We supply linear actuators to builders of packaging and food-processing machines, who bolt them behind guided slides.
They want an electric rod actuator for fast approach, slow pressing and fast return, where air cylinders are too hard to control.

1. 500 a year. Works cost aim: 2,000 US dollars, without cables and drive.
2. Stroke 304.8 mm; top speed 559 mm/s; thrust 3,892 N continuous and 7,784 N peak, both ways. Payload 397 kg along the rod.
3. Continuous thrust, held or moving slowly, all shift on a 40 °C mounting plate. Life at that thrust: 400 km of travel.
4. Body behind the plate: 110 mm square and at most 550 mm long. Cable connections may bring the total height to 185 mm.
5. At most 21 kg.
6. The plate has an 80 mm centring bore, 4 mm deep, and four M10 screws on 95 x 48 mm. The load takes an M20 x 1.5 male thread.
7. The customer's slide carries side loads and stops the rod turning. Machines that lift hold their own load when power is off.
8. It runs on existing three-phase 460 V servo drives with M23 cables. They read multi-turn absolute feedback, 1,024 sine and cosine cycles a turn, at 7 to 12 V.
9. Hosed down daily: IP67 with cables connected, white body, no rust on the rod.
10. Regreasing with the actuator in the machine; rod seals changed without opening the motor.
11. A stall at peak thrust, or an unloaded overrun at 200 mm/s, must do no damage at either end.

Assume a general precision-machinery maker with sheet-metal, machining, grinding, welding, assembly and painting departments, and outside suppliers for castings, forgings, mouldings, extrusions, stampings, heat treatment and motor parts.

**Design reasoning**

**What the numbers ask**

At continuous thrust and top speed the output is 3,892 N × 0.559 m/s = 2.2 kW. Peak thrust acts both ways, so every joint in line with the rod must carry 7,784 N in push and pull. I allow a further 370 N at the nut for seals and the rod's weight, an estimate to be tested.

**1. Put the motor round the screw**

A motor in line behind the screw is too long. The screw's bearings and their seat end 458 mm behind the mounting face; a 90 mm stator with two 12 mm end windings and a 21 mm encoder brings that to 593 mm, against 550. A motor alongside makes at least 110 + 96 = 206 mm of height, against 185. So the rotor is hollow, and nut and rod withdraw into it. The body is 485 mm long.

The diameters then nest: screw 25, nut 38, nut coupling 44, rotor bore 46, magnet faces 64, stator bore 65.6, housing bore 96, frame 110. The housing wall is 7 mm at mid-side, and 5.5 mm over the keyway at the top.

**2. A ball screw of 10 mm lead**

- Top speed needs 55.9 turns a second, or 3,354 rpm.
- The thrust bearings take 3.3% of the torque and the screw passes on 90%. So 7.8 N m gives 7.8 × 0.967 × 0.9 × 2π / 0.010 = 4,265 N at the nut, only 3 N more than 3,892 + 370. Peak torque is 15.6 N m.
- A 5 mm lead would need 6,708 rpm, and the guide on the screw's free tip would then rub at 9.7 m/s. A 20 mm lead would need twice the torque, so about twice the copper, iron and magnets; the cost aim rules that out. It also rules out a roller screw, since the ball screw lasts long enough.
- Life at the full 4,265 N, with a 15.4 kN nut: (15.4 / 4.265)³ × 10⁶ turns × 10 mm = 470 km.
- Buckling: with the rod out, taking the whole 753 mm from hub to rod collar as the screw's 21.8 mm root, hinged at both ends, gives 40 kN.

**3. A motor that fits the ring left over**

The stator is 90 mm long with twelve slots. Continuous torque asks 7.8 / (2π × 0.0328² × 0.09) = 13 kPa of shear in the gap, which is moderate. Sixteen magnets sit on a steel tube with 0.8 mm of air over their middles. A switch in the winding opens at 100 °C, because the case also carries the bush, seals, bumpers and encoder.

**4. Take thrust at the rear, and return it through tie rods**

Two 35 x 72 x 17 angular-contact bearings stand back to back in the bearing block. A thin 50 x 65 bearing carries the rotor's front end and floats, so heat can lengthen the rotor. It passes through the stator at assembly.

Push pulls the block away from the head. Four M8 tie rods hold them together at about 7 kN each: 28 kN against the 8.5 kN that peak torque puts on the nut. Aluminium grows more than steel, so a hot body raises each to an estimated 13 kN, or 13,000 / 36.6 = 355 MPa. That is why the rods are heat-treated 42CrMo4.

**5. A rod with a grease way inside**

The thrust tube is 316, 39.95 mm outside and 31 inside. At its thin rear mouth, peak thrust gives 7,784 / 213 mm² = 37 MPa, besides the clamping stress. A second tube inside leaves a 0.5 mm gap, which leads grease from a fitting on the rod end to the nut. The gap holds 48 mm² × 340 mm = 16 cm³.

An acetal bush guides the rod. There is no second guide, because the rod's inner end runs inside a turning rotor. The customer's slide must therefore be lined up with the actuator.

**6. Ends that stop without jamming**

In front, the coupling meets a steel ring on polyurethane: 7,784 / 1,708 mm² = 4.6 MPa. At the rear, the nut meets a needle thrust bearing on polyurethane: 7,784 / 991 mm² = 7.9 MPa. The needles let the hub turn under the nut, so it can't lock.

**7. Keep water out and let air move**

O-rings close the three body joints, the pilot ring and both connector flanges. Scraper and seal sit in the pilot ring. A membrane breather evens out slow pressure changes. Vents lead each stroke's air past the rotor's bearings, to spare their grease.

**8. Leads that never move**

Both M23 elbows stand on top and point toward the rod. Three phase leads run behind a moulded guard, and earth has its own screw. An eight-core lead serves the encoder. The thermal switch's pair crosses the block through a plug and socket at each face. Loops let the cover come off.

**Making 500 a year**

- Housing: 6063 extrusion, bored. It holds about 1.4 million mm³ of metal, 3.8 kg; in steel it would be 11 kg and break the mass limit. Boring it from solid bar would waste more metal than it keeps.
- Head, block, cover: sawn 6061 bar, turned and milled, with no casting patterns to pay off. White paint outside; mounting face bare.
- Pilot ring, rod end: turned 316. Thrust tube: bought ground tube, bored, tapped and polished. Grease tube: drawn 304.
- Hub, coupling, strike ring, bearing spring, clamp washer: turned 42CrMo4. Bearing ring: C45. Rotor tube: S355.
- Bearing carrier: turned 6061 tube. Tie rods: bar threaded at both ends, zinc plated. Tie nuts: turned 420 stainless. Bush and tip guide: turned acetal. Bumpers: cut from polyurethane tube.
- Encoder spring: laser-cut 301. Lead guard: moulded in a simple two-plate tool.
- Bought: stator, magnets, screw and nut, bearings, encoder, connectors, seals, breather, fasteners.

**Assembly and service**

1. Fit thrust bearings, bearing spring and ring in the warmed block.
2. Shrink the rotor tube into the hub, bond the magnets, balance, add the front bearing, and push the hub through the thrust bearings.
3. Build screw, nut and rod; fill the grease way.
4. Draw the screw's taper into the hub with 35 kN, then fit washer and nut. Screw in the tie rods.
5. Fit carrier, stator, power connector and guard in the housing. Slide it over the rotor, with a sleeve to hold the magnets off the iron.
6. Fit the head with its bumper, tighten the tie nuts crosswise, then add bush, pilot ring and grease fitting.
7. Fit encoder, cover and feedback connector.

To change seals, take the load off the rod and the actuator off its plate, and remove the grease fitting; pilot ring, seals and bush then come out at the front.

**Check against the brief**

1. Cost: not costed, so 2,000 US dollars isn't shown; bought parts must be priced and shop hours added up before release. The 10 mm ball screw, one extrusion and bar stock were chosen with it in mind.
2. Stroke 304.8 mm: met, with 5 mm more before each bumper. Continuous thrust and payload: to be tested. After drag, 3,895 N is left, which is no real margin and rests on the estimated 370 N; if drag proves higher, the stator must be longer, for which the body has 65 mm to spare. Peak thrust: to be tested, since 8,160 N after drag is only 5% above 7,784 and rests on the same estimate. Speed: 3,354 rpm, to be tested on the drive.
3. Heat: to be tested; I estimate 84 °C in the winding at slow full thrust. With the rod held still, one phase can take twice its mean loss; its temperature, and whether the one switch senses it, must still be worked out. Full thrust and top speed aren't continuous together: the estimate is a mean of 125 mm/s on a 40 °C plate. The switch doesn't sense the screw, so the machine's duty must allow for it. Life: 470 km for the screw and, at 29 kN, over (29 / 4.265)³ × 10 = 3,100 km for the thrust bearings, met by calculation; seal and bush wear to be tested.
4. Room: met, body 110 mm square and 485 mm long, 166.5 mm high over the connectors' caps. A label on one side adds 0.2 mm.
5. Mass: first estimate 16.5 kg; adding up frame 12.2, rotor 3.9 and rod 2.5 gives 18.6. Both are inside 21 kg; to be weighed.
6. Plate and rod thread: met, if any narrower hole beyond the centring bore is at least 50 mm wide, to pass the grease fitting.
7. Slide and holding: met on the brief's terms. There is no brake, and load runs the screw back without power.
8. Drive, cables and feedback: met in voltage, connector size and cycles a turn; pin order and data protocol are to be checked with the drive.
9. White body and stainless rod: met. IP67: to be tested. The breather doesn't follow each stroke, so the rod seal holds about 0.2 bar of suction.
10. Regreasing: met, at the rod end, with the rod run out if the plate hides the fitting. Seal change: met, but the actuator must come off its plate. Spent grease collects ahead of the motor, where the breather opens in the underside; how much gathers over the life, and how it is cleared, must be settled before release.
11. Stops: to be tested. They are sized for about 35 J in front and 20 J behind. The rotor holds about 90 J at full speed, so 12 J at 200 mm/s. A full-speed crash or a falling payload is beyond them. The drive's limits must prevent the crash, but without power they can't stop a payload: before release for lifting, the machine's own holding device must be shown to close by itself whenever the drive loses power or is cut off, and to stop the load short of the bumper.

design.py (build123d, millimetres) builds the pieces and their assembly, and ends with product, the parts list, where each made piece names the folder of its shop programs. Its other words: bodies: what moves as one, the first standing still; joins: how the copies of a body hold; joints: a tree, each at 0 in the pose drawn; stops: copies that meet at the end of a range; couples: gears, screws, belts and cables; cables: drawn only; order: each copy with the way it comes from, and how far; show: about six seconds of the product at work; stands: false if it is held, hung or bolted down; mounted: what a wall, door or bench holds; yearly: how many are made in a year; spec: the ratings, loads, sizes and flows of such a product; drives: what moves each axis; tools: tool points with their payload; unit: two parts of one bought reducer or screw. Part 1 of 3:

FILE: design.py
"""Electric rod actuator: a hollow-rotor servo motor round a ball screw, 110 mm frame, 304.8 mm stroke.

Pieces on the centre line are built about their own Z, which points the way the rod extends; their Y is up.
Names that begin with X_ are stations along the product, from the mounting face.
"""
import math

from build123d import *


# Ratings
STROKE = 304.8
LEAD = 10
THRUST, PEAK_THRUST, SPEED = 3892, 7784, 559  # N, N, mm/s, at the rod end
TORQUE, PEAK_TORQUE = 7.8, 15.6  # N m of the motor
DRAG_SHARE, EFFICIENCY = 0.033, 0.9  # what the loaded thrust bearings take of it, and what the screw passes on
OVERTRAVEL = 5  # from each end of the stroke to its bumper

# Fits, on the diameter, and edges
SLIP = 0.06  # spigots, off the shaft
COVER_SLIP = 0.1  # the cover's spigot, which lines up nothing that turns
SHRINK, CARRIER_SHRINK = 0.06, 0.09  # shrunk joints: ground, turned
BOND = 0.05  # room for the stator's adhesive, which cures in the hot housing
BEARING_FIT, SEAT_FIT = 0.01, 0.03  # k5 on a journal; N7 in the aluminium block, which is warmed to fit
PILOT_SLIP = 0.04  # the plugs in the thrust tube
PLASTIC_PRESS, PLASTIC_SLIP = 0.08, 0.1
EDGE = 0.5  # lead-in chamfer
RING_LEAD, RING_LEAD_L = 1.2, 1.04  # 30 degree lead-in for an O-ring: on the diameter, long

# Threads: major diameter, pitch
M3, M4, M5, M6, M8, M10 = (3, 0.5), (4, 0.7), (5, 0.8), (6, 1), (8, 1.25), (10, 1.5)
CLEARANCE = {M3: 3.4, M4: 4.5, M6: 6.6}
SOCKET_HEADS = {M3: (5.5, 2.5), M4: (7, 3), M6: (10, 5)}  # ISO 4762: head, key
BUTTON_HEADS = {M3: (5.7, 1.65, 2), M4: (7.6, 2.2, 2.5)}  # ISO 7380: head, height, key

# Body
FRAME, CORNER_R = 110, 6
HEAD_L, HOUSING_L, BLOCK_L, COVER_L = 40, 304, 71, 70
X_HOUSING = -HEAD_L
X_BLOCK = X_HOUSING - HOUSING_L
X_COVER = X_BLOCK - BLOCK_L
X_END = X_COVER - COVER_L
BOLT_PITCH = 88
BOLTS = [(u * BOLT_PITCH / 2, v * BOLT_PITCH / 2) for u, v in ((1, 1), (-1, 1), (-1, -1), (1, -1))]
TIE_NUT_D, TIE_NUT_H, TIE_NUT_KEY, TIE_NUT_SOCKET = 17.5, 11, 8, 6
TIE_PILOT_D, TIE_PILOT = 8.2, 8  # drilled before the socket is broached
SLEEVE_D, SLEEVE_L, SLEEVE_TAP, SLEEVE_HOLE = 12, 26, 17, 12.5
TIE_ROD_L, TIE_ROD_IN, TIE_ROD_THREAD, TIE_TAP, TIE_HOLE = 335, 16, 20, 20, 11
BORE = 96  # stator seat and the register of all three joints
SPIGOT_L, REGISTER_L = 4, 6
EXTRUDED_BORE = 93
KEYWAY_W, KEYWAY_AT = 4, 47.5  # extruded along the top of the bore: clocks stator and lead guard
KEYWAY_PLAY = 0.6  # off the stator's nose, since the keyway is left as extruded
BREATHER, BREATHER_L, BREATHER_HEAD, BREATHER_KEY = (12, 1.5), 8, (17, 3.5), 6  # M12 x 1.5 port to ISO 9974, sunk in the underside
X_BREATHER, BREATHER_OFFSET, BREATHER_SINK_D, BREATHER_SINK = -70, 20, 18, 4
JOINT_RING, CORD = 101, 2  # O-ring of the three joints
GROOVE_W, GROOVE_DEPTH = 2.7, 1.5
DOWEL_D, DOWEL_L, DOWEL_DEPTH, DOWEL_AT = 4, 12, 8, (-30, -48.5)
DOWEL_TIGHT_D, DOWEL_SLIP_D = 3.98, 4.2

# Front head and what it holds
NOTCH_R, NOTCH_DEPTH = 11.5, 12
MOUNT_PITCH, MOUNT_TAP = (95, 48), 20  # four M10 mounting holes
MOUNTS = [(u * MOUNT_PITCH[0] / 2, v * MOUNT_PITCH[1] / 2) for u, v in ((1, 1), (-1, 1), (-1, -1), (1, -1))]
PILOT_D, PILOT_PROUD = 80, 3
PILOT_SUNK, PILOT_BORE = 3, 40.6
PILOT_SCREW_R, PILOT_SCREW_ANGLES = 33.5, (30, 150, 270)
PILOT_SCREWS = [(PILOT_SCREW_R * math.cos(math.radians(a)), PILOT_SCREW_R * math.sin(math.radians(a))) for a in PILOT_SCREW_ANGLES]
PILOT_SINK_D, PILOT_SINK = 8.2, 2.5
PILOT_SCREW_L, PILOT_TAP = 12, 11
SCRAPER_D, SCRAPER_H, SCRAPER_LIP = 48, 4, 1.5
SEAL_D, SEAL_H, SEAL_GROOVE, SEAL_LIP = 48, 5.8, 6.3, 0.35  # U-cup in a groove 40 x 48 x 6.3 to ISO 5597
SEAL_WEB, GLAND_PLAY = 1.2, 0.2  # the pilot ring's boss, which holds it
GLAND_RING, GLAND_STEP_D = 56, 60.2  # O-ring under the pilot ring, inside its screws
BUSH_D, BUSH_STEP, BUSH_TAIL_D, BUSH_SEAT, BUSH_FLOAT = 55, 5.8, 46, 20.5, 0.2
BUSH_BORE, BUSH_L = 40.1, BUSH_SEAT - BUSH_FLOAT
BUSH_NOSE_D, BUSH_NOSE, PULLER_W = 50, 1.6, 2  # a groove behind its nose takes a puller
X_BUSH = PILOT_PROUD - SCRAPER_H - SEAL_WEB - SEAL_GROOVE
X_BUSH_STEP = X_BUSH - BUSH_STEP - BUSH_FLOAT
X_STOP = X_BUSH - BUSH_SEAT

# Front stop: a steel ring on polyurethane round the bush. Peak thrust is 4.5 MPa on it; it gives 3.6 mm and takes about 35 J at 20 kN
HOLLOW_D, STOP_BOSS_D = 78, 52  # room in the head's back
BUMPER_D, BUMPER_BORE, BUMPER_T, BUMPER_GIVE = 70, 52.2, 12, 3.6
STRIKE_D, STRIKE_T, STRIKE_BORE, STRIKE_RIM, STRIKE_RECESS_D = 77.7, 5, 40.8, 2, 45
X_BUMPER = X_STOP - BUMPER_GIVE

# Rear stop: a needle thrust bearing on polyurethane in the hub, so that the nut neither rubs nor locks on what turns.
# Peak thrust is 8 MPa on it; it gives 2.4 mm and takes about 20 J at 18 kN, which is the rotor at 250 mm/s
PAD_D, PAD_BORE, PAD_T = 42, 22.4, 8
NEEDLE_D, NEEDLE_BORE, NEEDLE_RACE_T, NEEDLE, NEEDLE_L, NEEDLES = 42.85, 22.23, 0.8, 2, 7, 24  # NTA-1427 between two TRA-1427
STOP_L = PAD_T + 2 * NEEDLE_RACE_T + NEEDLE

# Rod
ROD_D = 40
ROD_PLAY = 0.05  # ground off the tube
X_COLLAR, COLLAR_L = 16, 19
COLLAR_D, SEAL_LEAD_L = 39, 1.8  # the seal's lips pass the flats untouched, and a 15 degree cone on the tube spreads them
FLATS, FLATS_FROM = 34, 2
STUD, STUD_L = (20, 1.5), 50  # M20 x 1.5 to ISO 261
STUD_RELIEF_D, STUD_RELIEF, STUD_CHAMFER = 17.7, 4, 1.5
NIPPLE, NIPPLE_AT, NIPPLE_SEAT_D, NIPPLE_SEAT = (8, 1), 11, 14, 18.7
NIPPLE_AF, NIPPLE_HEX, NIPPLE_NECK = 14, 3, 1.5
NIPPLE_L, NIPPLE_TAP = 5.5, 7.5
TUBE_BORE = 31  # leaves a grease gap of 0.5, which holds 16 cm3
REAR_THREAD, FRONT_THREAD, TUBE_THREAD_L = (36, 1.5), (33, 1.5), 16  # the plugs at both ends
REAR_MOUTH_D, FRONT_MOUTH_D, TUBE_PILOT_L, TUBE_MOUTH, TUBE_TAP = 36.4, 33.4, 3.5, 7, 19  # each mouth centres its plug
RELIEF_W, REAR_RELIEF_D, FRONT_RELIEF_D = 3, 34, 31  # thread reliefs; the front one holds the tube's O-ring
THREAD_CHAMFER = 1
INNER_D, INNER_BORE, INNER_SOCKET, INNER_FLOAT = 30, 28, 30.2, 0.6  # grease tube
NECK_L, PLUG_NECK_D, PLUG_D, PLUG_L = 4, 29.5, 27.7, 6  # rod end, inside the grease tube
PLUG_GROOVE_D, PLUG_GROOVE_W = 25.6, 2
PLUG_RING, SMALL_CORD = 25.5, 1.5
GREASE_WAY, STOPPER_L, STOPPER_TAP = 3, 5, 6.5
TIP_ROOM_D, TIP_ROOM = 20, 1  # keeps the rod end off the screw's tip on the rear stop
ROD_END_BACK = TUBE_THREAD_L + NECK_L + PLUG_L

# Ball nut and its coupling
X_COUPLING = X_BUMPER - OVERTRAVEL - STROKE
TUBE_L = X_COLLAR - X_COUPLING
NUT_D, NUT_L, NUT_THREAD, NUT_THREAD_L = 38, 50, (40, 1), 10
NUT_PROUD, NUT_DIMPLE = 0.5, 2  # its hard back meets the rear stop
NUT_RELIEF_D, NUT_RELIEF = 40.2, 2
NUT_PIN_D, NUT_PIN_R, NUT_PIN_DEPTH = 3, 17, 4  # for a pin spanner
COUPLING_D, COUPLING_WALL, COUPLING_BORE, COUPLING_LIP = 44, 4, 26.4, 2
COUPLING_FLATS, COUPLING_FLATS_AT, COUPLING_FLATS_L = 41, 15, 14
COUPLING_L = COUPLING_WALL + NUT_L - NUT_PROUD
CHANNEL_D, CHANNEL_R = 2.2, 15.1  # grease channel
KEY_SCREW_L, KEY_SCREW_AT = 5, COUPLING_WALL + NUT_L / 2
X_NUT = X_COUPLING - COUPLING_WALL
X_INNER = X_NUT + COUPLING_LIP
INNER_L = X_COLLAR - TUBE_THREAD_L - NECK_L - X_INNER - INNER_FLOAT

# Rotor hub, thrust bearings and block
X_HUB = X_NUT - NUT_L - OVERTRAVEL - STOP_L
HUB_D, HUB_SKIRT, HUB_SOCKET, HUB_WEB = 58, 14, 51, 4
HUB_ROOM_D, HUB_ROOM = 48, 10  # lets the rear bumper bulge
HUB_SHOULDER_D, HUB_SHOULDER = 45, 1
THRUST_BORE, THRUST_D, THRUST_W, THRUST_BALL, THRUST_BALLS = 35, 72, 17, 11, 12  # 7207 BE-2RZP
LIP_GAP = 0.4  # between a bearing's seals and its inner ring, on the diameter
X_THRUST = X_HUB - HUB_WEB - HUB_SHOULDER
X_WASHER = X_THRUST - 2 * THRUST_W
WASHER_BORE, WASHER_T, WASHER_BOSS, WASHER_RECESS_D = 15.2, 3, 4, 30.5  # its boss enters the rear bearing, and the nut its recess
HUB_L = X_HUB - X_WASHER - WASHER_BOSS - 0.5  # short of the washer, which so clamps the inner rings
TAPER_D, TAPER, TAPER_FIT = 21, 1 / 10, 0.03  # a keyed taper, drawn home 0.3 past first contact, so that thrust drives it no deeper
PARALLEL_KEY_B = 4  # width
PARALLEL_KEY_H = 4  # height
PARALLEL_KEY_L = 20  # length over the round ends
PARALLEL_KEY_CHAMFER = 0.2  # chamfer of the long edges
KEY_AT, KEY_FLOOR, KEYWAY_R = -15, 7.5, 11.8  # DIN 6885 key in the taper
LOCK, LOCK_D, LOCK_H, LOCK_SLOT = (15, 1), 25, 5, (4, 2)  # KM 2 to DIN 981
DISC_T, DISC_LAND_D, LAND = 4, 69, 0.5  # bearing spring
RING, RING_L, RING_BORE, RING_LAND_D = (76, 1.5), 12, 60, 62  # bearing ring
RING_PIN_D, RING_PIN_R, RING_PIN_DEPTH = 3.5, 34.2, 5
RING_RELIEF_D, RING_RELIEF_Z = 76.4, X_THRUST + DISC_T - X_BLOCK - 1  # the bearing spring stands 1 proud of the seat
RING_THREAD_Z = RING_RELIEF_Z + RELIEF_W + RING_L
BLOCK_BORE, BLOCK_SHOULDER_D, BLOCK_SHOULDER_T, BOSS_D = 78, 58, 6, 80
X_BOSS = X_WASHER - BLOCK_SHOULDER_T
PASSAGE_D, PASSAGE_SEAT_D, PASSAGE_R = 6, 8, 44.7  # for the thermal switch's leads and their two sockets
BLOCK_VENT_D, BLOCK_VENT_R = 6, 43.5  # at each stroke the cover's air passes here, and not through the thrust bearings

# Ball screw
SCREW_D, TRACK_R, TRACK_DEPTH = 25, 2.1, 1.6
STOP_JOURNAL_D = 22.2  # carries the rear stop
TIP_D, TIP_L, CLIP_GROOVE_D, CLIP_GROOVE_W, CLIP_T = 12, 12.5, 11.5, 1.1, 1  # DIN 471
GUIDE_D, GUIDE_L, FLUTE_D, FLUTES = 27.6, 10, 5, 4
X_GUIDE = X_STOP - COUPLING_WALL + COUPLING_LIP + 0.5  # clear of the coupling's lip with the front bumper squeezed
X_TIP = X_GUIDE + TIP_L
TAIL_D, TAIL_L, TAIL_TAP = 10, 11.5, 11

# Motor
X_STACK, STACK_L = -194, 90  # front of the laminations
STATOR_BORE, SLOTS, SLOT_R, SLOT_W, SLOT_MOUTH = 65.6, 12, (34.3, 43.5), (9, 13.5), 2
WINDING_D, WINDING_BORE, WINDING_L = 89, 67.6, 12
LEAD_D, LEAD_STUB, LEAD_R, PHASE_ANGLES = 2.4, 4, 39, (185, 200, 215)
SWITCH_D, SWITCH_L, SWITCH_LEAD_D, SWITCH_LEADS = 6, 9, 1.2, (-1.5, 1.5)  # thermal switch
SWITCH_OPENS = 100  # deg C: it guards bush, seals, bumpers and encoder as well as the winding
ROTOR_D, ROTOR_BORE, POLE_D = 53, 46, 59
POLES, MAGNET_ROWS, MAGNET_W, MAGNET_SEAT, MAGNET_R = 8, 2, 17, 27, 32
MAGNET_CROWN = 16  # radius of its face, which widens the air gap toward its edges against cogging
MAGNET_L, SEAT_W = STACK_L / MAGNET_ROWS, MAGNET_W + 0.2
BALANCE_GAP, BALANCE_L = 7, 8  # a collar beyond each end of the magnets
FRONT_BORE, FRONT_D, FRONT_W, FRONT_BALL, FRONT_BALLS = 50, 65, 7, 3.8, 24  # 61810-2RZ
CARRIER_SKIRT, CARRIER_SKIRT_BORE, CARRIER_FIT_L, CARRIER_L = 14, 90.5, 22, 30
CARRIER_NOSE_D, CARRIER_LIP_D, CARRIER_LIP = 76, 57, 3
CARRIER_VENT_D, CARRIER_VENT_R, CARRIER_VENTS = 5, 41.5, 6  # at each stroke the motor's air passes here, and not through the front bearing
FLOAT = 0.09  # round the floating bearing; closes to about 0.04 as the carrier is shrunk in
WAVE_D, WAVE_BORE, WAVE_T, WAVE_H, WAVE_FREE, WAVES, WAVE_SPLIT = 66, 60, 0.6, 3, 5, 4, 8  # its split in degrees
WAVE_GROOVE_D, WAVE_GROOVE_W = 66.3, 4
X_SEAT = X_STACK + CARRIER_FIT_L
X_WAVE = X_STACK + CARRIER_L - CARRIER_LIP - WAVE_H
X_FRONT_BEARING = X_WAVE - FRONT_W
JOURNAL_L = 9
X_ROTOR = X_HUB + HUB_ROOM
ROTOR_L = X_FRONT_BEARING + JOURNAL_L - X_ROTOR
GUARD_BORE, GUARD_WALL, GUARD_RIM, GUARD_PLAY, DRAFT = 69, 2, 7.5, 0.2, 1  # lead guard
X_GUARD = X_BLOCK + SPIGOT_L + 0.5
GUARD_L = X_STACK - STACK_L - WINDING_L - X_GUARD

# Encoder and cover
SPRING_T, SPRING_TAB, SPRING_BLADE, SPRING_STRUT, SPRING_EYE = 0.5, 8, 0.8, 5, (26, 18)
SPRING_OUTER_R, SPRING_INNER_R, SPRING_SCREW_L, SPRING_TAP = 33.5, 20, 5, 7.5
SPRING_PAD = 1  # boss and encoder touch it only at its tabs
X_ENCODER = X_BOSS - SPRING_T
ENCODER_D, ENCODER_L, ENCODER_SHAFT_D, ENCODER_WEB, ENCODER_SCREW_L = 50, 21, 16, 4, 12
SOCKET_AT, SOCKET_SIZE, PLUG_SIZE, PLUG_IN = (28, 0, -11.5), (9, 10, 14), (5, 10, 11), 5
SWITCH_SOCKET_L, SWITCH_PLUG_D, SWITCH_PLUG_L, SWITCH_PLUG_IN = 12, 5.5, 16, 4  # at both ends of the block's passage
X_SWITCH_PLUG = X_COVER + SWITCH_PLUG_IN
COVER_WALL, COVER_EDGE = 4, 1
COVER_SINK_D, COVER_SINK, COVER_SCREW_L, COVER_TAP = 11, 12, 70, 15

# Connectors
CONNECTOR_OFFSET, X_POWER, X_FEEDBACK = 25, -314, -449
FLANGE, FLANGE_T, BASE_H, NECK_D, NECK_H = 32, 5.4, 13, 29, 18
FLANGE_PITCH, FLANGE_POCKET = 25, 6.4
FLANGE_SCREWS = [(u * FLANGE_PITCH / 2, v * FLANGE_PITCH / 2) for u, v in ((1, 1), (-1, 1), (-1, -1), (1, -1))]
FLANGE_SCREW_L, FLANGE_TAP, FLANGE_DRILL = 10, 5.5, 6.4
PORT_D, FLANGE_RING, SWIVEL_D, SWIVEL_L = 20, 23, 25, 8
ELBOW_D, ELBOW_H, BARREL_L, ELBOW_TIP = 32, 39, 38, 2.5
ELBOW_BORE, GRIP_D, GRIP_L = 22, 31, 14
NOSE, NOSE_L, INSERT_D, INSERT_L = (23, 1), 16, 20, 14  # M23 x 1 to IEC 61076
CONTACT_BACK, CONTACT_FRONT = 8, 12
POWER_PINS = [(-6, -1.5), (-2, -6), (2, -6), (6, -1.5)]  # earth, U, V, W
SPARE_PINS = [(-5, 4), (-2, 6.5), (2, 6.5), (5, 4)]  # for a brake
SIGNAL_RINGS = ((3.5, 5), (7, 11))  # radius and count, round a middle pin
MITRE_LAP_D, MITRE_LAP = 26, 3  # the hood's tongue
CAP_D, CAP_L, CAP_R = 35, 39, 11
PASSAGE_AT = (CONNECTOR_OFFSET, math.sqrt(PASSAGE_R**2 - CONNECTOR_OFFSET**2))
PASSAGE_ANGLE = math.degrees(math.acos(CONNECTOR_OFFSET / PASSAGE_R))

# Power port: a ledge for the earth terminal, and a hole beside it for the phases
PORT_LEDGE, PHASE_HOLE_D, PHASE_HOLE_AT, EARTH_AT = 7, 10, 4.5 - CONNECTOR_OFFSET, -5.4 - CONNECTOR_OFFSET
EARTH_HEADING, EARTH_SCREW_L = 160, 8
LUG_D, LUG_HOLE, LUG_T, LUG_NECK, LUG_BARREL_D, LUG_H = 8.5, 4.3, 0.8, 6.2, 4, 9
SPRING_WASHER_OD = 7.6  # outer diameter, greatest
SPRING_WASHER_S = 0.9  # thickness, pressed flat
SPRING_WASHER_B = 1.5  # width of the section

# Labels
LABEL_T, LABEL_R = 0.2, 1.5
PLATE_SIZE, X_PLATE = (138, 70), -111
CAUTION_SIZE, X_CAUTION, CAUTION_UP = (50, 23), -202, 8.5

LOW = (Align.CENTER, Align.CENTER, Align.MIN)
HIGH = (Align.CENTER, Align.CENTER, Align.MAX)


def section(*corners):
    """The half section of a round piece about Z, from its corners: (diameter, z) or (diameter, z, chamfer)."""
    with BuildSketch(Plane.XZ) as half:
        with BuildLine():
            Polyline(*[(d / 2, z) for d, z, *_ in corners], close=True)
        make_face()
        for d, z, *broken in corners:
            if broken:
                chamfer(half.vertices().sort_by_distance((d / 2, z, 0))[0], broken[0])
    return half.sketch


def ring_section(outside, inside, z0, z1):
    return section((inside, z0), (outside, z0), (outside, z1), (inside, z1))


def drill_depth(thread, deep):
    """A blind hole is drilled three pitches past its thread."""
    return deep + 3 * thread[1]


def blind_hole(d, deep):
    """A drilled hole from z = 0 down, with the point of a 140 degree drill."""
    with BuildPart() as hole:
        revolve(section((0, 0), (d, 0), (d, -deep), (0, -deep - d / 2 * math.tan(math.radians(20)))), Axis.Z)
    return hole.part


def tapped_hole(thread, deep, drilled=None):
    """A blind tapped hole from z = 0 down: countersink, thread, and the rest of the core hole."""
    d, pitch = thread
    sink = 0.05 * d
    with BuildPart() as hole:
        revolve(section((0, 0), (d + 2 * sink, 0), (d, -sink), (d, -deep), (0, -deep)), Axis.Z)
        add(blind_hole(d - pitch, drilled or drill_depth(thread, deep)))
    return hole.part


def tapped_through(thread, deep):
    """A tapped hole from z = 0 down that comes out in a bore."""
    d = thread[0]
    with BuildPart() as hole:
        revolve(section((0, 0), (1.1 * d, 0), (d, -0.05 * d), (d, -deep), (0, -deep)), Axis.Z)
    return hole.part


def from_behind(points, z):
    """Places for holes that enter a rearward face at z."""
    return [Location((u, v, z), (180, 0, 0)) for u, v in points]


def flange_holes(u, z):
    """Places for a connector's four screws in the top face."""
    return [Location((u + a, FRAME / 2, z + b), (-90, 0, 0)) for a, b in FLANGE_SCREWS]


def joint_groove(z0, z1):
    """The face groove of a joint's O-ring."""
    return ring_section(JOINT_RING + CORD + GROOVE_W, JOINT_RING + CORD - GROOVE_W, z0, z1)


# ---------------------------------------------------------------- body


def make_front_head():
    """z = 0 is the mounting face, which is masked when the head is painted."""
    back, step, floor = -HEAD_L - SPIGOT_L, -PILOT_SUNK - GROOVE_DEPTH, X_BUMPER + BUMPER_T
    with BuildPart() as head:
        with BuildSketch():
            RectangleRounded(FRAME, FRAME, CORNER_R)
        extrude(amount=-HEAD_L)
        revolve(section((0, -HEAD_L), (BORE - SLIP, -HEAD_L), (BORE - SLIP, back, EDGE), (0, back)), Axis.Z)
        revolve(section(  # pilot recess, O-ring step, bush seat, the boss round it, bumper room
            (0, 0), (PILOT_D + 2 * EDGE, 0), (PILOT_D, -EDGE), (PILOT_D, -PILOT_SUNK), (GLAND_STEP_D, -PILOT_SUNK), (GLAND_STEP_D, step), (BUSH_D, step, 0.3),
            (BUSH_D, X_BUSH_STEP), (BUSH_TAIL_D, X_BUSH_STEP, EDGE), (BUSH_TAIL_D, X_STOP), (STOP_BOSS_D, X_STOP, EDGE), (STOP_BOSS_D, floor), (HOLLOW_D, floor),
            (HOLLOW_D, back + EDGE), (HOLLOW_D + 2 * EDGE, back), (0, back),
        ), Axis.Z, mode=Mode.SUBTRACT)
        with BuildSketch():  # corner notches for the tie nuts
            with Locations(*[(u + math.copysign(NOTCH_R, u), v + math.copysign(NOTCH_R, v)) for u, v in BOLTS]):
                RectangleRounded(4 * NOTCH_R, 4 * NOTCH_R, NOTCH_R)
        extrude(amount=-NOTCH_DEPTH, mode=Mode.SUBTRACT)
        with Locations(*BOLTS):
            Hole(SLEEVE_HOLE / 2)
        with Locations(*MOUNTS):
            add(tapped_hole(M10, MOUNT_TAP), mode=Mode.SUBTRACT)
        with Locations(*[(u, v, -PILOT_SUNK) for u, v in PILOT_SCREWS]):
            add(tapped_hole(M4, PILOT_TAP), mode=Mode.SUBTRACT)
        revolve(joint_groove(-HEAD_L, -HEAD_L + GROOVE_DEPTH), Axis.Z, mode=Mode.SUBTRACT)
        with Locations(*from_behind([DOWEL_AT], -HEAD_L)):
            add(blind_hole(DOWEL_SLIP_D, DOWEL_DEPTH), mode=Mode.SUBTRACT)
    return head.part


def make_housing():
    """An extrusion; z = 0 is its front end."""
    seat, port, ledge = X_SEAT - X_HOUSING, X_POWER - X_HOUSING, FRAME / 2 - PORT_LEDGE
    with BuildPart() as housing:
        with BuildSketch():
            RectangleRounded(FRAME, FRAME, CORNER_R)
            Circle(EXTRUDED_BORE / 2, mode=Mode.SUBTRACT)
            with Locations(*BOLTS):
                Circle(TIE_HOLE / 2, mode=Mode.SUBTRACT)
            with Locations((0, KEYWAY_AT - KEYWAY_W / 2)):
                SlotCenterToCenter(KEYWAY_W, KEYWAY_W, rotation=90, mode=Mode.SUBTRACT)
        extrude(amount=-HOUSING_L)
        revolve(section((0, 0), (BORE + 2 * EDGE, 0), (BORE, -EDGE), (BORE, -REGISTER_L), (0, -REGISTER_L)), Axis.Z, mode=Mode.SUBTRACT)
        revolve(section((0, seat), (BORE, seat), (BORE, EDGE - HOUSING_L), (BORE + 2 * EDGE, -HOUSING_L), (0, -HOUSING_L)), Axis.Z, mode=Mode.SUBTRACT)
        with Locations(Location((-CONNECTOR_OFFSET, ledge, port), (-90, 0, 0))):
            Cylinder(PORT_D / 2, PORT_LEDGE, align=LOW, mode=Mode.SUBTRACT)
        with Locations(Location((PHASE_HOLE_AT, ledge, port), (-90, 0, 0))):
            Cylinder(PHASE_HOLE_D / 2, ledge, align=HIGH, mode=Mode.SUBTRACT)
        with Locations(Location((EARTH_AT, ledge, port), (-90, 0, 0))):
            add(tapped_through(M4, ledge), mode=Mode.SUBTRACT)
        with Locations(Location((BREATHER_OFFSET, BREATHER_SINK - FRAME / 2, X_BREATHER - X_HOUSING), (90, 0, 0))):
            Cylinder(BREATHER_SINK_D / 2, BREATHER_SINK, align=LOW, mode=Mode.SUBTRACT)
            add(tapped_through(BREATHER, FRAME / 2), mode=Mode.SUBTRACT)
        with Locations(*flange_holes(-CONNECTOR_OFFSET, port)):
            add(tapped_hole(M3, FLANGE_TAP, FLANGE_DRILL), mode=Mode.SUBTRACT)
        with Locations(Location(DOWEL_AT), *from_behind([DOWEL_AT], -HOUSING_L)):
            add(blind_hole(DOWEL_TIGHT_D, DOWEL_DEPTH), mode=Mode.SUBTRACT)
    return housing.part


def make_bearing_block():
    """z = 0 is the face that meets the housing."""
    boss, seat, shoulder = X_BOSS - X_BLOCK, RING_RELIEF_Z, X_WASHER - X_BLOCK
    with BuildPart() as block:
        with BuildSketch():
            RectangleRounded(FRAME, FRAME, CORNER_R)
        extrude(amount=-BLOCK_L)
        revolve(section(  # two spigots and the boss
            (0, SPIGOT_L), (BORE - SLIP, SPIGOT_L, EDGE), (BORE - SLIP, 0), (BORE - COVER_SLIP, -BLOCK_L), (BORE - COVER_SLIP, -BLOCK_L - SPIGOT_L, EDGE),
            (BOSS_D, -BLOCK_L - SPIGOT_L), (BOSS_D, boss, EDGE), (0, boss),
        ), Axis.Z)
        revolve(section(  # rotor room, the ring's thread and relief, bearing seat, shoulder
            (0, SPIGOT_L), (BLOCK_BORE, SPIGOT_L), (BLOCK_BORE, RING_THREAD_Z + 1), (RING[0], RING_THREAD_Z), (RING[0], seat + RELIEF_W), (RING_RELIEF_D, seat + RELIEF_W),
            (RING_RELIEF_D, seat), (THRUST_D - SEAT_FIT, seat, EDGE), (THRUST_D - SEAT_FIT, shoulder), (BLOCK_SHOULDER_D, shoulder), (BLOCK_SHOULDER_D, boss), (0, boss),
        ), Axis.Z, mode=Mode.SUBTRACT)
        revolve(joint_groove(-GROOVE_DEPTH, 0), Axis.Z, mode=Mode.SUBTRACT)
        with Locations(PASSAGE_AT):
            Hole(PASSAGE_D / 2)
        with Locations((*PASSAGE_AT, -BLOCK_L), (*PASSAGE_AT, -SWITCH_SOCKET_L)):
            Cylinder(PASSAGE_SEAT_D / 2, SWITCH_SOCKET_L, align=LOW, mode=Mode.SUBTRACT)
        for z in (0, -BLOCK_L - SPIGOT_L):  # the passage opens sideways through both spigots
            with BuildSketch(Plane.XY.offset(z)):
                with PolarLocations(PASSAGE_R + PASSAGE_SEAT_D / 2, 1, PASSAGE_ANGLE):
                    SlotCenterToCenter(PASSAGE_SEAT_D, PASSAGE_SEAT_D)
            extrude(amount=SPIGOT_L, mode=Mode.SUBTRACT)
        with Locations((0, BLOCK_VENT_R)):
            Hole(BLOCK_VENT_D / 2)
        with BuildSketch():  # the vent opens inward, since the lead guard covers the spigot
            with Locations((0, BLOCK_VENT_R - BLOCK_VENT_D / 2)):
                SlotCenterToCenter(BLOCK_VENT_D, BLOCK_VENT_D, rotation=90)
        extrude(amount=SPIGOT_L, mode=Mode.SUBTRACT)
        with Locations(*BOLTS):
            add(tapped_hole(M8, TIE_TAP), mode=Mode.SUBTRACT)
        with Locations(*from_behind(BOLTS, -BLOCK_L)):
            add(tapped_hole(M6, COVER_TAP), mode=Mode.SUBTRACT)
        with BuildSketch(Plane.XY.offset(boss)):  # leaves two pads for the encoder spring
            with PolarLocations(SPRING_TAB / 2, 2):
                Rectangle(BOSS_D / 2, BOSS_D, align=(Align.MIN, Align.CENTER))
        extrude(amount=SPRING_PAD, mode=Mode.SUBTRACT)
        with Locations(*from_behind([(0, SPRING_OUTER_R), (0, -SPRING_OUTER_R)], boss)):
            add(tapped_through(M3, BLOCK_SHOULDER_T + 1), mode=Mode.SUBTRACT)
        with Locations(DOWEL_AT):
            add(blind_hole(DOWEL_SLIP_D, DOWEL_DEPTH), mode=Mode.SUBTRACT)
        with Locations(*from_behind([DOWEL_AT], -BLOCK_L)):
            add(blind_hole(DOWEL_TIGHT_D, DOWEL_DEPTH), mode=Mode.SUBTRACT)
    return block.part


def make_rear_cover():
    """z = 0 is the face that meets the block."""
    floor, port = COVER_WALL - COVER_L, X_FEEDBACK - X_COVER
    with BuildPart() as cover:
        with BuildSketch():
            RectangleRounded(FRAME, FRAME, CORNER_R)
        extrude(amount=-COVER_L)
        chamfer(cover.faces().sort_by(Axis.Z)[0].edges(), COVER_EDGE)
        revolve(section((0, 0), (BORE + 2 * EDGE, 0), (BORE, -EDGE), (BORE, floor), (0, floor)), Axis.Z, mode=Mode.SUBTRACT)
        revolve(joint_groove(-GROOVE_DEPTH, 0), Axis.Z, mode=Mode.SUBTRACT)
        with Locations(*from_behind(BOLTS, -COVER_L)):
            CounterBoreHole(CLEARANCE[M6] / 2, COVER_SINK_D / 2, COVER_SINK)
        with Locations(Location((CONNECTOR_OFFSET, 0, port), (-90, 0, 0))):
            Cylinder(PORT_D / 2, FRAME / 2, align=LOW, mode=Mode.SUBTRACT)
        with Locations(*flange_holes(CONNECTOR_OFFSET, port)):
            add(tapped_hole(M3, FLANGE_TAP, FLANGE_DRILL), mode=Mode.SUBTRACT)
        with Locations(DOWEL_AT):
            add(blind_hole(DOWEL_SLIP_D, DOWEL_DEPTH), mode=Mode.SUBTRACT)
    return cover.part


def make_tie_rod():
    """Threaded at both ends, and run tight into the block; z = 0 is that end."""
    with BuildPart() as rod:
        revolve(section((0, 0), (M8[0], 0, EDGE), (M8[0], TIE_ROD_L, EDGE), (0, TIE_ROD_L)), Axis.Z)
    return rod.part


def make_tie_nut():
    """A blind sleeve nut with a socket head; z = 0 is under the head. 11 N m gives 7 kN, which a hot housing raises to 13."""
    with BuildPart() as nut:
        revolve(section((0, TIE_NUT_H), (TIE_NUT_D, TIE_NUT_H, 1), (TIE_NUT_D, 0, 0.3), (SLEEVE_D, 0), (SLEEVE_D, -SLEEVE_L, EDGE), (0, -SLEEVE_L)), Axis.Z)
        with Locations((0, 0, TIE_NUT_H)):
            add(blind_hole(TIE_PILOT_D, TIE_PILOT), mode=Mode.SUBTRACT)
        with BuildSketch(Plane.XY.offset(TIE_NUT_H)):
            RegularPolygon(TIE_NUT_KEY / 2, 6, major_radius=False)
        extrude(amount=-TIE_NUT_SOCKET, mode=Mode.SUBTRACT)
        with Locations(*from_behind([(0, 0)], -SLEEVE_L)):
            add(tapped_hole(M8, SLEEVE_TAP), mode=Mode.SUBTRACT)
    return nut.part


def make_pilot_ring():
    """Centres the actuator in its mount, carries scraper and seal, and keeps the bush in the head; z = 0 is its front."""
    back, boss, end = -PILOT_PROUD - PILOT_SUNK, BUSH_D - GLAND_PLAY, X_BUSH - PILOT_PROUD
    with BuildPart() as ring:
        revolve(section(
            (SCRAPER_D, 0, 0.3), (PILOT_D - SLIP, 0, EDGE), (PILOT_D - SLIP, back, EDGE), (boss, back), (boss, end, EDGE), (SEAL_D, end, EDGE), (SEAL_D, end + SEAL_GROOVE),
            (PILOT_BORE, end + SEAL_GROOVE), (PILOT_BORE, -SCRAPER_H), (SCRAPER_D, -SCRAPER_H),
        ), Axis.Z)
        with Locations(*PILOT_SCREWS):
            CounterBoreHole(CLEARANCE[M4] / 2, PILOT_SINK_D / 2, PILOT_SINK)
    return ring.part


def make_rod_bush():
    """Guides the rod and backs the seal's heel, at z = 0; it is drawn out at the front by the groove behind its nose."""
    d, tail, collar = BUSH_D - PLASTIC_SLIP, BUSH_TAIL_D - SLIP, -BUSH_NOSE - PULLER_W
    with BuildPart() as bush:
        revolve(section(
            (BUSH_BORE, 0, 0.2), (BUSH_NOSE_D, 0), (BUSH_NOSE_D, -BUSH_NOSE), (BUSH_TAIL_D, -BUSH_NOSE), (BUSH_TAIL_D, collar), (d, collar), (d, -BUSH_STEP, 0.3),
            (tail, -BUSH_STEP), (tail, -BUSH_L, EDGE), (BUSH_BORE, -BUSH_L, EDGE),
        ), Axis.Z)
    return bush.part


def make_front_bumper():
    with BuildPart() as bumper:
        with BuildSketch():
            Circle(BUMPER_D / 2)
            Circle(BUMPER_BORE / 2, mode=Mode.SUBTRACT)
        extrude(amount=BUMPER_T)
    return bumper.part


def make_strike_ring():
    """Spreads the push of the coupling's shoulder over the whole front bumper, which is bonded on at z = 0."""
    with BuildPart() as ring:
        revolve(section(
            (STRIKE_BORE, 0, 0.2), (STRIKE_D, 0, EDGE), (STRIKE_D, -STRIKE_T, EDGE), (STRIKE_RECESS_D, -STRIKE_T, EDGE), (STRIKE_RECESS_D, -STRIKE_RIM), (STRIKE_BORE, -STRIKE_RIM, 0.2),
        ), Axis.Z)
    return ring.part


def guard_bore(z):
    """The lead guard's bore, which has draft."""
    return GUARD_BORE + 2 * (GUARD_L - z) * math.tan(math.radians(DRAFT))


def make_lead_guard():
    """Shuts the motor's leads off from the rotor and from the joint, and holds the thermal switch's plug in line with the block's socket; z = 0 is its back."""
    d, wall, lean = BORE - GUARD_PLAY, 2 * GUARD_WALL, GUARD_RIM * math.tan(math.radians(DRAFT))
    slot = SWITCH_PLUG_D + PLASTIC_SLIP
    with BuildPart() as guard:
        revolve(section(  # flange, rim and sleeve
            (guard_bore(0), 0), (d, 0), (d - lean, GUARD_RIM), (d - wall + lean, GUARD_RIM), (d - wall, GUARD_WALL), (guard_bore(GUARD_WALL) + wall, GUARD_WALL),
            (GUARD_BORE + wall, GUARD_L), (GUARD_BORE, GUARD_L),
        ), Axis.Z)
        fillet(guard.edges().filter_by(GeomType.CIRCLE).filter_by_position(Axis.Z, GUARD_WALL, GUARD_WALL), GUARD_WALL / 2)
        with BuildSketch():  # key, and the plug's saddle
            with Locations((0, KEYWAY_AT)):
                Circle((KEYWAY_W - GUARD_PLAY) / 2)
        extrude(amount=GUARD_RIM - 1, taper=DRAFT)
        with BuildSketch():
            with Locations(PASSAGE_AT):
                Circle(slot / 2 + GUARD_WALL)
            Circle(d / 2 - GUARD_WALL / 2, mode=Mode.INTERSECT)
        extrude(amount=GUARD_RIM - 1, taper=DRAFT)
        with BuildSketch():
            with PolarLocations(PASSAGE_R + slot / 2, 1, PASSAGE_ANGLE):
                SlotCenterToCenter(slot, slot)
        extrude(amount=GUARD_RIM, taper=-DRAFT / 2, mode=Mode.SUBTRACT)
    return guard.part


def make_bearing_carrier():
    """Holds the rotor's floating bearing, and its wave spring in a groove; its skirt, at z = 0, is the stator's stop."""
    d, lip = BORE + CARRIER_SHRINK, CARRIER_L - CARRIER_LIP
    with BuildPart() as carrier:
        revolve(section(
            (CARRIER_SKIRT_BORE, 0), (d, 0, EDGE), (d, CARRIER_FIT_L, EDGE), (CARRIER_NOSE_D, CARRIER_FIT_L), (CARRIER_NOSE_D, CARRIER_L, EDGE), (CARRIER_LIP_D, CARRIER_L),
            (CARRIER_LIP_D, lip, EDGE), (WAVE_GROOVE_D, lip), (WAVE_GROOVE_D, lip - WAVE_GROOVE_W), (FRONT_D + FLOAT, lip - WAVE_GROOVE_W), (FRONT_D + FLOAT, CARRIER_SKIRT, 1),
            (CARRIER_SKIRT_BORE, CARRIER_SKIRT),
        ), Axis.Z)
        with PolarLocations(CARRIER_VENT_R, CARRIER_VENTS):
            Hole(CARRIER_VENT_D / 2)
    return carrier.part


def make_bearing_spring():
    """Bears on the front outer ring with its rim, at z = 0, and dishes 0.17 under the bearing ring's 12 kN; a block that is 60 K warmer leaves 10 kN of it."""
    d = THRUST_D - PLASTIC_SLIP
    with BuildPart() as disc:
        revolve(section((RING_BORE, LAND), (DISC_LAND_D, LAND), (DISC_LAND_D, 0), (d, 0, 0.3), (d, DISC_T, 0.3), (RING_BORE, DISC_T)), Axis.Z)
    return disc.part


def make_bearing_ring():
    """Presses on the bearing spring's inner edge, at z = 0; set with thread-locker at 110 N m."""
    with BuildPart() as ring:
        revolve(section(
            (RING_BORE, 0), (RING_LAND_D, 0), (RING_LAND_D, LAND), (RING[0], LAND, THREAD_CHAMFER), (RING[0], RING_L, THREAD_CHAMFER), (RING_BORE, RING_L, EDGE),
        ), Axis.Z)
        with Locations((0, 0, RING_L)):
            with PolarLocations(RING_PIN_R, 4):
                add(blind_hole(RING_PIN_D, RING_PIN_DEPTH), mode=Mode.SUBTRACT)
    return ring.part


def make_encoder_spring():
    """Two pairs of blades at right angles, joined by a strut: stiff against turning, and soft along and across the axis (40 N/mm at most)."""
    u, v = SPRING_INNER_R, SPRING_OUTER_R
    tabs = [(0, v), (0, -v), (u, 0), (-u, 0)]
    with BuildPart() as spring:
        with BuildSketch() as flat:
            SlotCenterToCenter(2 * math.hypot(u, v), SPRING_STRUT, rotation=-math.degrees(math.atan2(v, u)))
            Circle(SPRING_EYE[0] / 2)
            with Locations((-u / 2, v), (u / 2, -v)):
                Rectangle(u, SPRING_BLADE)
            with Locations((-u, v / 2), (u, -v / 2)):
                Rectangle(SPRING_BLADE, v)
            with Locations(*tabs):
                Circle(SPRING_TAB / 2)
            ends = [Vector(way * -u, way * v) for way in (1, -1)]
            fillet([corner for corner in flat.vertices() if all(abs((Vector(corner) - end).length - SPRING_STRUT / 2) > 0.01 for end in ends)], SPRING_T)
            Circle(SPRING_EYE[1] / 2, mode=Mode.SUBTRACT)
            with Locations(*tabs):
                Circle(CLEARANCE[M3] / 2, mode=Mode.SUBTRACT)
        extrude(flat.sketch, amount=SPRING_T)
    return spring.part


# ---------------------------------------------------------------- rotor


def make_rotor_hub():
    """z = 0 is the floor that the rear bumper lies on; the rotor tube's socket is above it."""
    journal, step, top = THRUST_BORE + BEARING_FIT, -HUB_WEB - HUB_SHOULDER, HUB_ROOM + HUB_SKIRT
    with BuildPart() as hub:
        revolve(section(
            (TAPER_D, 0, EDGE), (HUB_ROOM_D, 0), (HUB_ROOM_D, HUB_ROOM), (HUB_SOCKET, HUB_ROOM), (HUB_SOCKET, top, EDGE), (HUB_D, top, EDGE), (HUB_D, -HUB_WEB, EDGE),
            (HUB_SHOULDER_D, -HUB_WEB), (HUB_SHOULDER_D, step), (journal, step), (journal, -HUB_L, EDGE), (TAPER_D - TAPER * HUB_L, -HUB_L),
        ), Axis.Z)
        with BuildSketch():  # keyway
            Rectangle(KEYWAY_R, PARALLEL_KEY_B, align=(Align.MIN, Align.CENTER))
        extrude(amount=-HUB_L, mode=Mode.SUBTRACT)
    return hub.part


def make_rotor_tube():
    """The magnets' yoke; z = 0 is its rear end. Its wall is closed, so spent grease can leave only at the front, ahead of the motor.
    The finished rotor is balanced to G2.5 by drilling blind holes in its two collars."""
    spigot, journal = HUB_SOCKET + SHRINK, FRONT_BORE + BEARING_FIT
    rear, shoulder = X_STACK - STACK_L - X_ROTOR, ROTOR_L - JOURNAL_L
    with BuildPart() as tube:
        revolve(section(
            (ROTOR_BORE, 0, 0.3), (spigot, 0, EDGE), (spigot, HUB_SKIRT + 1), (ROTOR_D, HUB_SKIRT + 1), (ROTOR_D, shoulder), (journal, shoulder), (journal, ROTOR_L, EDGE),
            (ROTOR_BORE, ROTOR_L, EDGE),
        ), Axis.Z)
        for z, length in ((rear - BALANCE_GAP - BALANCE_L, BALANCE_L), (rear, STACK_L), (rear + STACK_L + BALANCE_GAP, BALANCE_L)):  # poles between the collars
            revolve(ring_section(POLE_D, ROTOR_D, z, z + length), Axis.Z)
        with BuildSketch(Plane.XY.offset(rear)):  # magnet seats, with ribs between them
            with PolarLocations(MAGNET_SEAT, POLES):
                Rectangle(POLE_D / 2, SEAT_W, align=(Align.MIN, Align.CENTER))
        extrude(amount=STACK_L, mode=Mode.SUBTRACT)
    return tube.part


def make_clamp_washer():
    """Bears on the rear inner ring at z = 0; the lock nut draws it up with 12 kN, at 30 N m."""
    boss = THRUST_BORE - SLIP
    with BuildPart() as washer:
        revolve(section(
            (WASHER_BORE, WASHER_BOSS, 0.3), (boss, WASHER_BOSS, EDGE), (boss, 0), (HUB_SHOULDER_D, 0, EDGE), (HUB_SHOULDER_D, -WASHER_T, EDGE),
            (WASHER_RECESS_D, -WASHER_T, 0.3), (WASHER_RECESS_D, 0), (WASHER_BORE, 0, 0.3),
        ), Axis.Z)
    return washer.part


def make_rear_bumper():
    """Lies on the screw's journal, between the hub's floor and the stop bearing."""
    with BuildPart() as pad:
        with BuildSketch():
            Circle(PAD_D / 2)
            Circle(PAD_BORE / 2, mode=Mode.SUBTRACT)
        extrude(amount=PAD_T)
    return pad.part


def make_tip_guide():
    """Steadies the screw's free end in the grease tube, between a shoulder and a circlip; the flutes let air and grease by."""
    bore = TIP_D - PLASTIC_PRESS
    with BuildPart() as guide:
        revolve(section((bore, 0, EDGE), (GUIDE_D, 0, 1), (GUIDE_D, GUIDE_L, 1), (bore, GUIDE_L)), Axis.Z)
        with PolarLocations(GUIDE_D / 2, FLUTES):
            Cylinder(FLUTE_D / 2, GUIDE_L, align=LOW, mode=Mode.SUBTRACT)
    return guide.part


# ---------------------------------------------------------------- rod


def make_nut_coupling():
    """The ball nut is screwed into it at 80 N m; z = 0 is the shoulder that the thrust tube stands on, and the step behind it meets the strike ring."""
    pilot, lip, relief = REAR_MOUTH_D - PILOT_SLIP, COUPLING_LIP - COUPLING_WALL, NUT_THREAD_L - NUT_L - COUPLING_WALL
    with BuildPart() as coupling:
        revolve(section(
            (INNER_SOCKET, TUBE_THREAD_L, 0.3), (REAR_THREAD[0], TUBE_THREAD_L, THREAD_CHAMFER), (REAR_THREAD[0], TUBE_PILOT_L + RELIEF_W), (REAR_RELIEF_D, TUBE_PILOT_L + RELIEF_W),
            (REAR_RELIEF_D, TUBE_PILOT_L), (pilot, TUBE_PILOT_L, 0.15), (pilot, 0), (ROD_D, 0, 0.2), (ROD_D, -STRIKE_RIM), (COUPLING_D, -STRIKE_RIM, 0.2),
            (COUPLING_D, -COUPLING_L, EDGE), (NUT_THREAD[0], -COUPLING_L, 0.2), (NUT_THREAD[0], relief), (NUT_RELIEF_D, relief), (NUT_RELIEF_D, relief + NUT_RELIEF),
            (NUT_D, relief + NUT_RELIEF, EDGE), (NUT_D, -COUPLING_WALL), (COUPLING_BORE, -COUPLING_WALL), (COUPLING_BORE, lip), (INNER_SOCKET, lip),
        ), Axis.Z)
        with Locations((CHANNEL_R, 0)):  # grease channel, behind the inner tube and through the wall to the nut
            Cylinder(CHANNEL_D / 2, TUBE_THREAD_L, align=LOW, mode=Mode.SUBTRACT)
            Cylinder(CHANNEL_D / 2, COUPLING_WALL, align=HIGH, mode=Mode.SUBTRACT)
        with Locations((0, 0, -COUPLING_FLATS_AT)):  # spanner flats
            with PolarLocations(COUPLING_FLATS / 2, 2):
                Box(COUPLING_D, COUPLING_D, COUPLING_FLATS_L, align=(Align.MIN, Align.CENTER, Align.CENTER), mode=Mode.SUBTRACT)
        with Locations(Location((0, 0, -KEY_SCREW_AT), (-90, 0, 0))):
            Cylinder(M4[0] / 2, COUPLING_D, align=LOW, mode=Mode.SUBTRACT)
    return coupling.part


def tube_end(size, mouth):
    """The inside of one end of the thrust tube, behind its lead-in: mouth, thread and core hole, as (diameter, depth)."""
    core, drilled = size[0] - size[1], drill_depth(size, TUBE_TAP)
    return [(mouth, TUBE_MOUTH), (size[0], TUBE_MOUTH), (size[0], TUBE_TAP), (core, TUBE_TAP), (core, drilled), (TUBE_BORE, drilled)]

def make_thrust_tube():
    """z = 0 is the rear end. Both its joints are tightened at once, to 80 N m, between the flats of coupling and rod end, so no tool grips it."""
    d, front = ROD_D - ROD_PLAY, [(d, TUBE_L - deep) for d, deep in reversed(tube_end(FRONT_THREAD, FRONT_MOUTH_D))]
    with BuildPart() as tube:
        revolve(section(
            (REAR_MOUTH_D, 0, 0.2), *tube_end(REAR_THREAD, REAR_MOUTH_D), *front, (FRONT_MOUTH_D, TUBE_L - RING_LEAD_L), (FRONT_MOUTH_D + RING_LEAD, TUBE_L),
            (COLLAR_D, TUBE_L), (d, TUBE_L - SEAL_LEAD_L), (d, 0, 0.2),
        ), Axis.Z)
    return tube.part


def make_grease_tube():
    """Bonded on the coupling's lip at z = 0; its front end floats on the rod end's O-ring."""
    with BuildPart() as tube:
        revolve(section((INNER_BORE, 0), (INNER_D, 0), (INNER_D, INNER_L), (INNER_BORE + RING_LEAD, INNER_L), (INNER_BORE, INNER_L - RING_LEAD_L)), Axis.Z)
    return tube.part


def make_rod_end():
    """z = 0 is the shoulder that meets the thrust tube."""
    pilot, tip, neck, relief = FRONT_MOUTH_D - PILOT_SLIP, COLLAR_L + STUD_L, -TUBE_THREAD_L - NECK_L, -TUBE_PILOT_L - RELIEF_W
    groove, floor = neck - (PLUG_L - PLUG_GROOVE_W) / 2, TIP_ROOM - ROD_END_BACK
    with BuildPart() as end:
        revolve(section(
            (0, tip), (STUD[0], tip, STUD_CHAMFER), (STUD[0], COLLAR_L + STUD_RELIEF), (STUD_RELIEF_D, COLLAR_L + STUD_RELIEF), (STUD_RELIEF_D, COLLAR_L),
            (COLLAR_D, COLLAR_L, EDGE), (COLLAR_D, 0, 0.1), (pilot, 0), (pilot, -TUBE_PILOT_L, 0.15), (FRONT_RELIEF_D, -TUBE_PILOT_L), (FRONT_RELIEF_D, relief),
            (FRONT_THREAD[0], relief), (FRONT_THREAD[0], -TUBE_THREAD_L, THREAD_CHAMFER), (PLUG_NECK_D, -TUBE_THREAD_L), (PLUG_NECK_D, neck), (PLUG_D, neck),
            (PLUG_D, groove), (PLUG_GROOVE_D, groove), (PLUG_GROOVE_D, groove - PLUG_GROOVE_W), (PLUG_D, groove - PLUG_GROOVE_W), (PLUG_D, -ROD_END_BACK, EDGE),
            (TIP_ROOM_D, -ROD_END_BACK), (TIP_ROOM_D, floor), (0, floor),
        ), Axis.Z)
        with BuildSketch(Plane.XY.offset(FLATS_FROM)):  # spanner flats
            with PolarLocations(FLATS / 2, 2):
                Rectangle(ROD_D, ROD_D, align=(Align.MIN, Align.CENTER))
        extrude(amount=COLLAR_L - FLATS_FROM, mode=Mode.SUBTRACT)
        with Locations(Location((0, NIPPLE_SEAT, NIPPLE_AT), (-90, 0, 0))):  # grease port
            Cylinder(NIPPLE_SEAT_D / 2, ROD_D, align=LOW, mode=Mode.SUBTRACT)
            add(tapped_hole(NIPPLE, NIPPLE_TAP), mode=Mode.SUBTRACT)
            add(blind_hole(GREASE_WAY, NIPPLE_SEAT), mode=Mode.SUBTRACT)
        with Locations(*from_behind([(0, 0)], floor)):  # connecting passage, shut by a plug
            add(tapped_hole(M5, STOPPER_TAP, ROD_END_BACK + NIPPLE_AT + 1), mode=Mode.SUBTRACT)
        with Locations(Location((0, 0, neck + NECK_L / 2), (-90, 0, 0))):  # outlet to the gap between the tubes
            Cylinder(GREASE_WAY / 2, ROD_D, align=LOW, mode=Mode.SUBTRACT)
    return end.part


# ---------------------------------------------------------------- bought: screw, motor, bearings, encoder


def ball_track():
    """One right-hand turn of the groove that the balls run in."""
    with BuildPart() as track:
        with BuildSketch(Plane.XZ):
            with Locations((SCREW_D / 2 + TRACK_R - TRACK_DEPTH, 0)):
                Circle(TRACK_R)
        sweep(path=Edge.make_helix(LEAD, LEAD, SCREW_D / 2), is_frenet=True)
    return track.part


def make_ball_screw():
    """z = 0 is the large end of the taper. The ball track runs out at both ends, and the nut goes on from its sleeve over the tip."""
    tip, thread_end, tail = X_TIP - X_HUB, X_GUIDE - X_HUB, X_BOSS - X_HUB
    groove, taper_l, cone, track = thread_end + GUIDE_L, HUB_L - 1, TAPER_D + TAPER_FIT, STOP_L + TRACK_R + EDGE - LEAD
    with BuildPart() as screw:
        revolve(section(
            (0, tip), (TIP_D, tip, EDGE), (TIP_D, groove + CLIP_GROOVE_W), (CLIP_GROOVE_D, groove + CLIP_GROOVE_W), (CLIP_GROOVE_D, groove), (TIP_D, groove),
            (TIP_D, thread_end), (SCREW_D, thread_end, 1.5), (SCREW_D, STOP_L, 0.3), (0, STOP_L),
        ), Axis.Z)
        with Locations(*[(0, 0, track + LEAD * turn) for turn in range(math.ceil((thread_end - track) / LEAD))]):
            add(ball_track(), mode=Mode.SUBTRACT)
        revolve(section(  # stop journal, taper, thread and tail
            (0, STOP_L), (STOP_JOURNAL_D, STOP_L), (STOP_JOURNAL_D, 1, EDGE), (cone, 1), (cone, 0),
            (cone - TAPER * taper_l, -taper_l), (LOCK[0], -taper_l), (LOCK[0], tail, EDGE), (TAIL_D, tail), (TAIL_D, tail - TAIL_L, EDGE), (0, tail - TAIL_L),
        ), Axis.Z)
        with Locations(*from_behind([(0, 0)], tail - TAIL_L)):
            add(tapped_hole(M4, TAIL_TAP), mode=Mode.SUBTRACT)
        with BuildSketch(Plane.YZ.offset(KEY_FLOOR)):  # key seat
            with Locations((0, KEY_AT)):
                SlotOverall(PARALLEL_KEY_L, PARALLEL_KEY_B, rotation=90)
        extrude(amount=PARALLEL_KEY_H, mode=Mode.SUBTRACT)
    return screw.part


def make_parallel_key_key():
    with BuildPart() as key:
        with BuildSketch():
            SlotOverall(PARALLEL_KEY_L, PARALLEL_KEY_B)
        extrude(amount=PARALLEL_KEY_H)
        chamfer(key.faces().sort_by(Axis.Z)[0].edges() + key.faces().sort_by(Axis.Z)[-1].edges(), PARALLEL_KEY_CHAMFER)
    return key.part


def make_ball_nut():
    """A screw-in nut with internal returns; z = 0 is its front. Its balls, and the gap round the screw that vents the rod, aren't drawn"""
    d, bore, collar = NUT_D - 0.02, SCREW_D + 0.06, NUT_THREAD_L - NUT_L
    with BuildPart() as nut:
        revolve(section((bore, 0), (d, 0, 0.8), (d, collar), (NUT_THREAD[0], collar, 0.7), (NUT_THREAD[0], -NUT_L, EDGE), (bore, -NUT_L)), Axis.Z)
        with Locations(Location((0, NUT_D / 2 - NUT_DIMPLE, -NUT_L / 2), (-90, 0, 0))):  # for the key screw, spotted through the coupling after tightening
            Cylinder(M4[0] / 2 + 0.03, NUT_DIMPLE, align=LOW, mode=Mode.SUBTRACT)
        with Locations(*from_behind([(0, NUT_PIN_R), (0, -NUT_PIN_R)], -NUT_L)):
            add(blind_hole(NUT_PIN_D, NUT_PIN_DEPTH), mode=Mode.SUBTRACT)
        revolve(ring_section(2 * CHANNEL_R + CHANNEL_D, 2 * CHANNEL_R - CHANNEL_D, -1, 0), Axis.Z, mode=Mode.SUBTRACT)  # grease groove, and its inlet into the ball track
        with Locations((CHANNEL_R, 0, 0)):
            Cylinder(1, LEAD, align=HIGH, mode=Mode.SUBTRACT)
        with Locations(Location((0, 0, 2 - LEAD), (0, 90, 0))):
            Cylinder(0.9, CHANNEL_R, align=LOW, mode=Mode.SUBTRACT)
    return nut.part


def make_stop_race():
    with BuildPart() as washer:
        revolve(ring_section(NEEDLE_D, NEEDLE_BORE, 0, NEEDLE_RACE_T), Axis.Z)
    return washer.part


def make_stop_needles():
    with BuildPart() as cage:
        revolve(ring_section(NEEDLE_D, NEEDLE_BORE, 0.2 * NEEDLE, 0.8 * NEEDLE), Axis.Z)
        with Locations((0, 0, NEEDLE / 2)):
            with PolarLocations((NEEDLE_D + NEEDLE_BORE) / 4, NEEDLES):
                Cylinder(NEEDLE / 2, NEEDLE_L, rotation=(0, 90, 0))
    return cage.part


def stator_slots():
    with BuildSketch() as slots:
        with PolarLocations(0, SLOTS):
            Polygon((SLOT_R[0], -SLOT_W[0] / 2), (SLOT_R[1], -SLOT_W[1] / 2), (SLOT_R[1], SLOT_W[1] / 2), (SLOT_R[0], SLOT_W[0] / 2), align=None)
    return slots.sketch


def make_stator_core():
    """The lamination stack; z = 0 is its front."""
    with BuildPart() as core:
        revolve(section((STATOR_BORE, 0), (BORE - BOND, 0, EDGE), (BORE - BOND, -STACK_L, EDGE), (STATOR_BORE, -STACK_L)), Axis.Z)
        with Locations((0, KEYWAY_AT)):  # a punched nose, which is its key
            Cylinder((KEYWAY_W - KEYWAY_PLAY) / 2, STACK_L, align=HIGH)
        extrude(stator_slots(), amount=-STACK_L, mode=Mode.SUBTRACT)
        with PolarLocations(STATOR_BORE / 2, SLOTS):
            Box(2 * SLOT_MOUTH, SLOT_MOUTH, STACK_L, align=HIGH, mode=Mode.SUBTRACT)
    return core.part


def switch_place():
    """In the rear end winding, in line with the block's passage."""
    return Rot(0, 0, PASSAGE_ANGLE) * Pos(LEAD_R, 0, -STACK_L - WINDING_L) * Rot(0, 0, -PASSAGE_ANGLE)


def make_stator_winding():
    with BuildPart() as winding:
        with BuildSketch(Plane.XZ) as ends:
            with Locations(*[((WINDING_D + WINDING_BORE) / 4, z) for z in (WINDING_L / 2, -STACK_L - WINDING_L / 2)]):
                Rectangle((WINDING_D - WINDING_BORE) / 2, WINDING_L)
            tips = ends.vertices().group_by(Axis.Y)
            fillet(tips[0] + tips[-1], 2)
        revolve(axis=Axis.Z)
        extrude(stator_slots(), amount=-STACK_L)
        with Locations(*[Rot(0, 0, angle) * Pos(LEAD_R, 0, -STACK_L - WINDING_L) for angle in PHASE_ANGLES]):  # the three phases leave here
            Cylinder(LEAD_D / 2, 2 * LEAD_STUB)
        with Locations(switch_place()):
            Cylinder(SWITCH_D / 2, SWITCH_L, align=LOW, mode=Mode.SUBTRACT)
    return winding.part


def make_thermal_switch():
    with BuildPart() as switch:
        Cylinder(SWITCH_D / 2, SWITCH_L, align=LOW)
        with Locations(*[(u, 0) for u in SWITCH_LEADS]):
            Cylinder(SWITCH_LEAD_D / 2, LEAD_STUB, align=HIGH)
    return switch.part
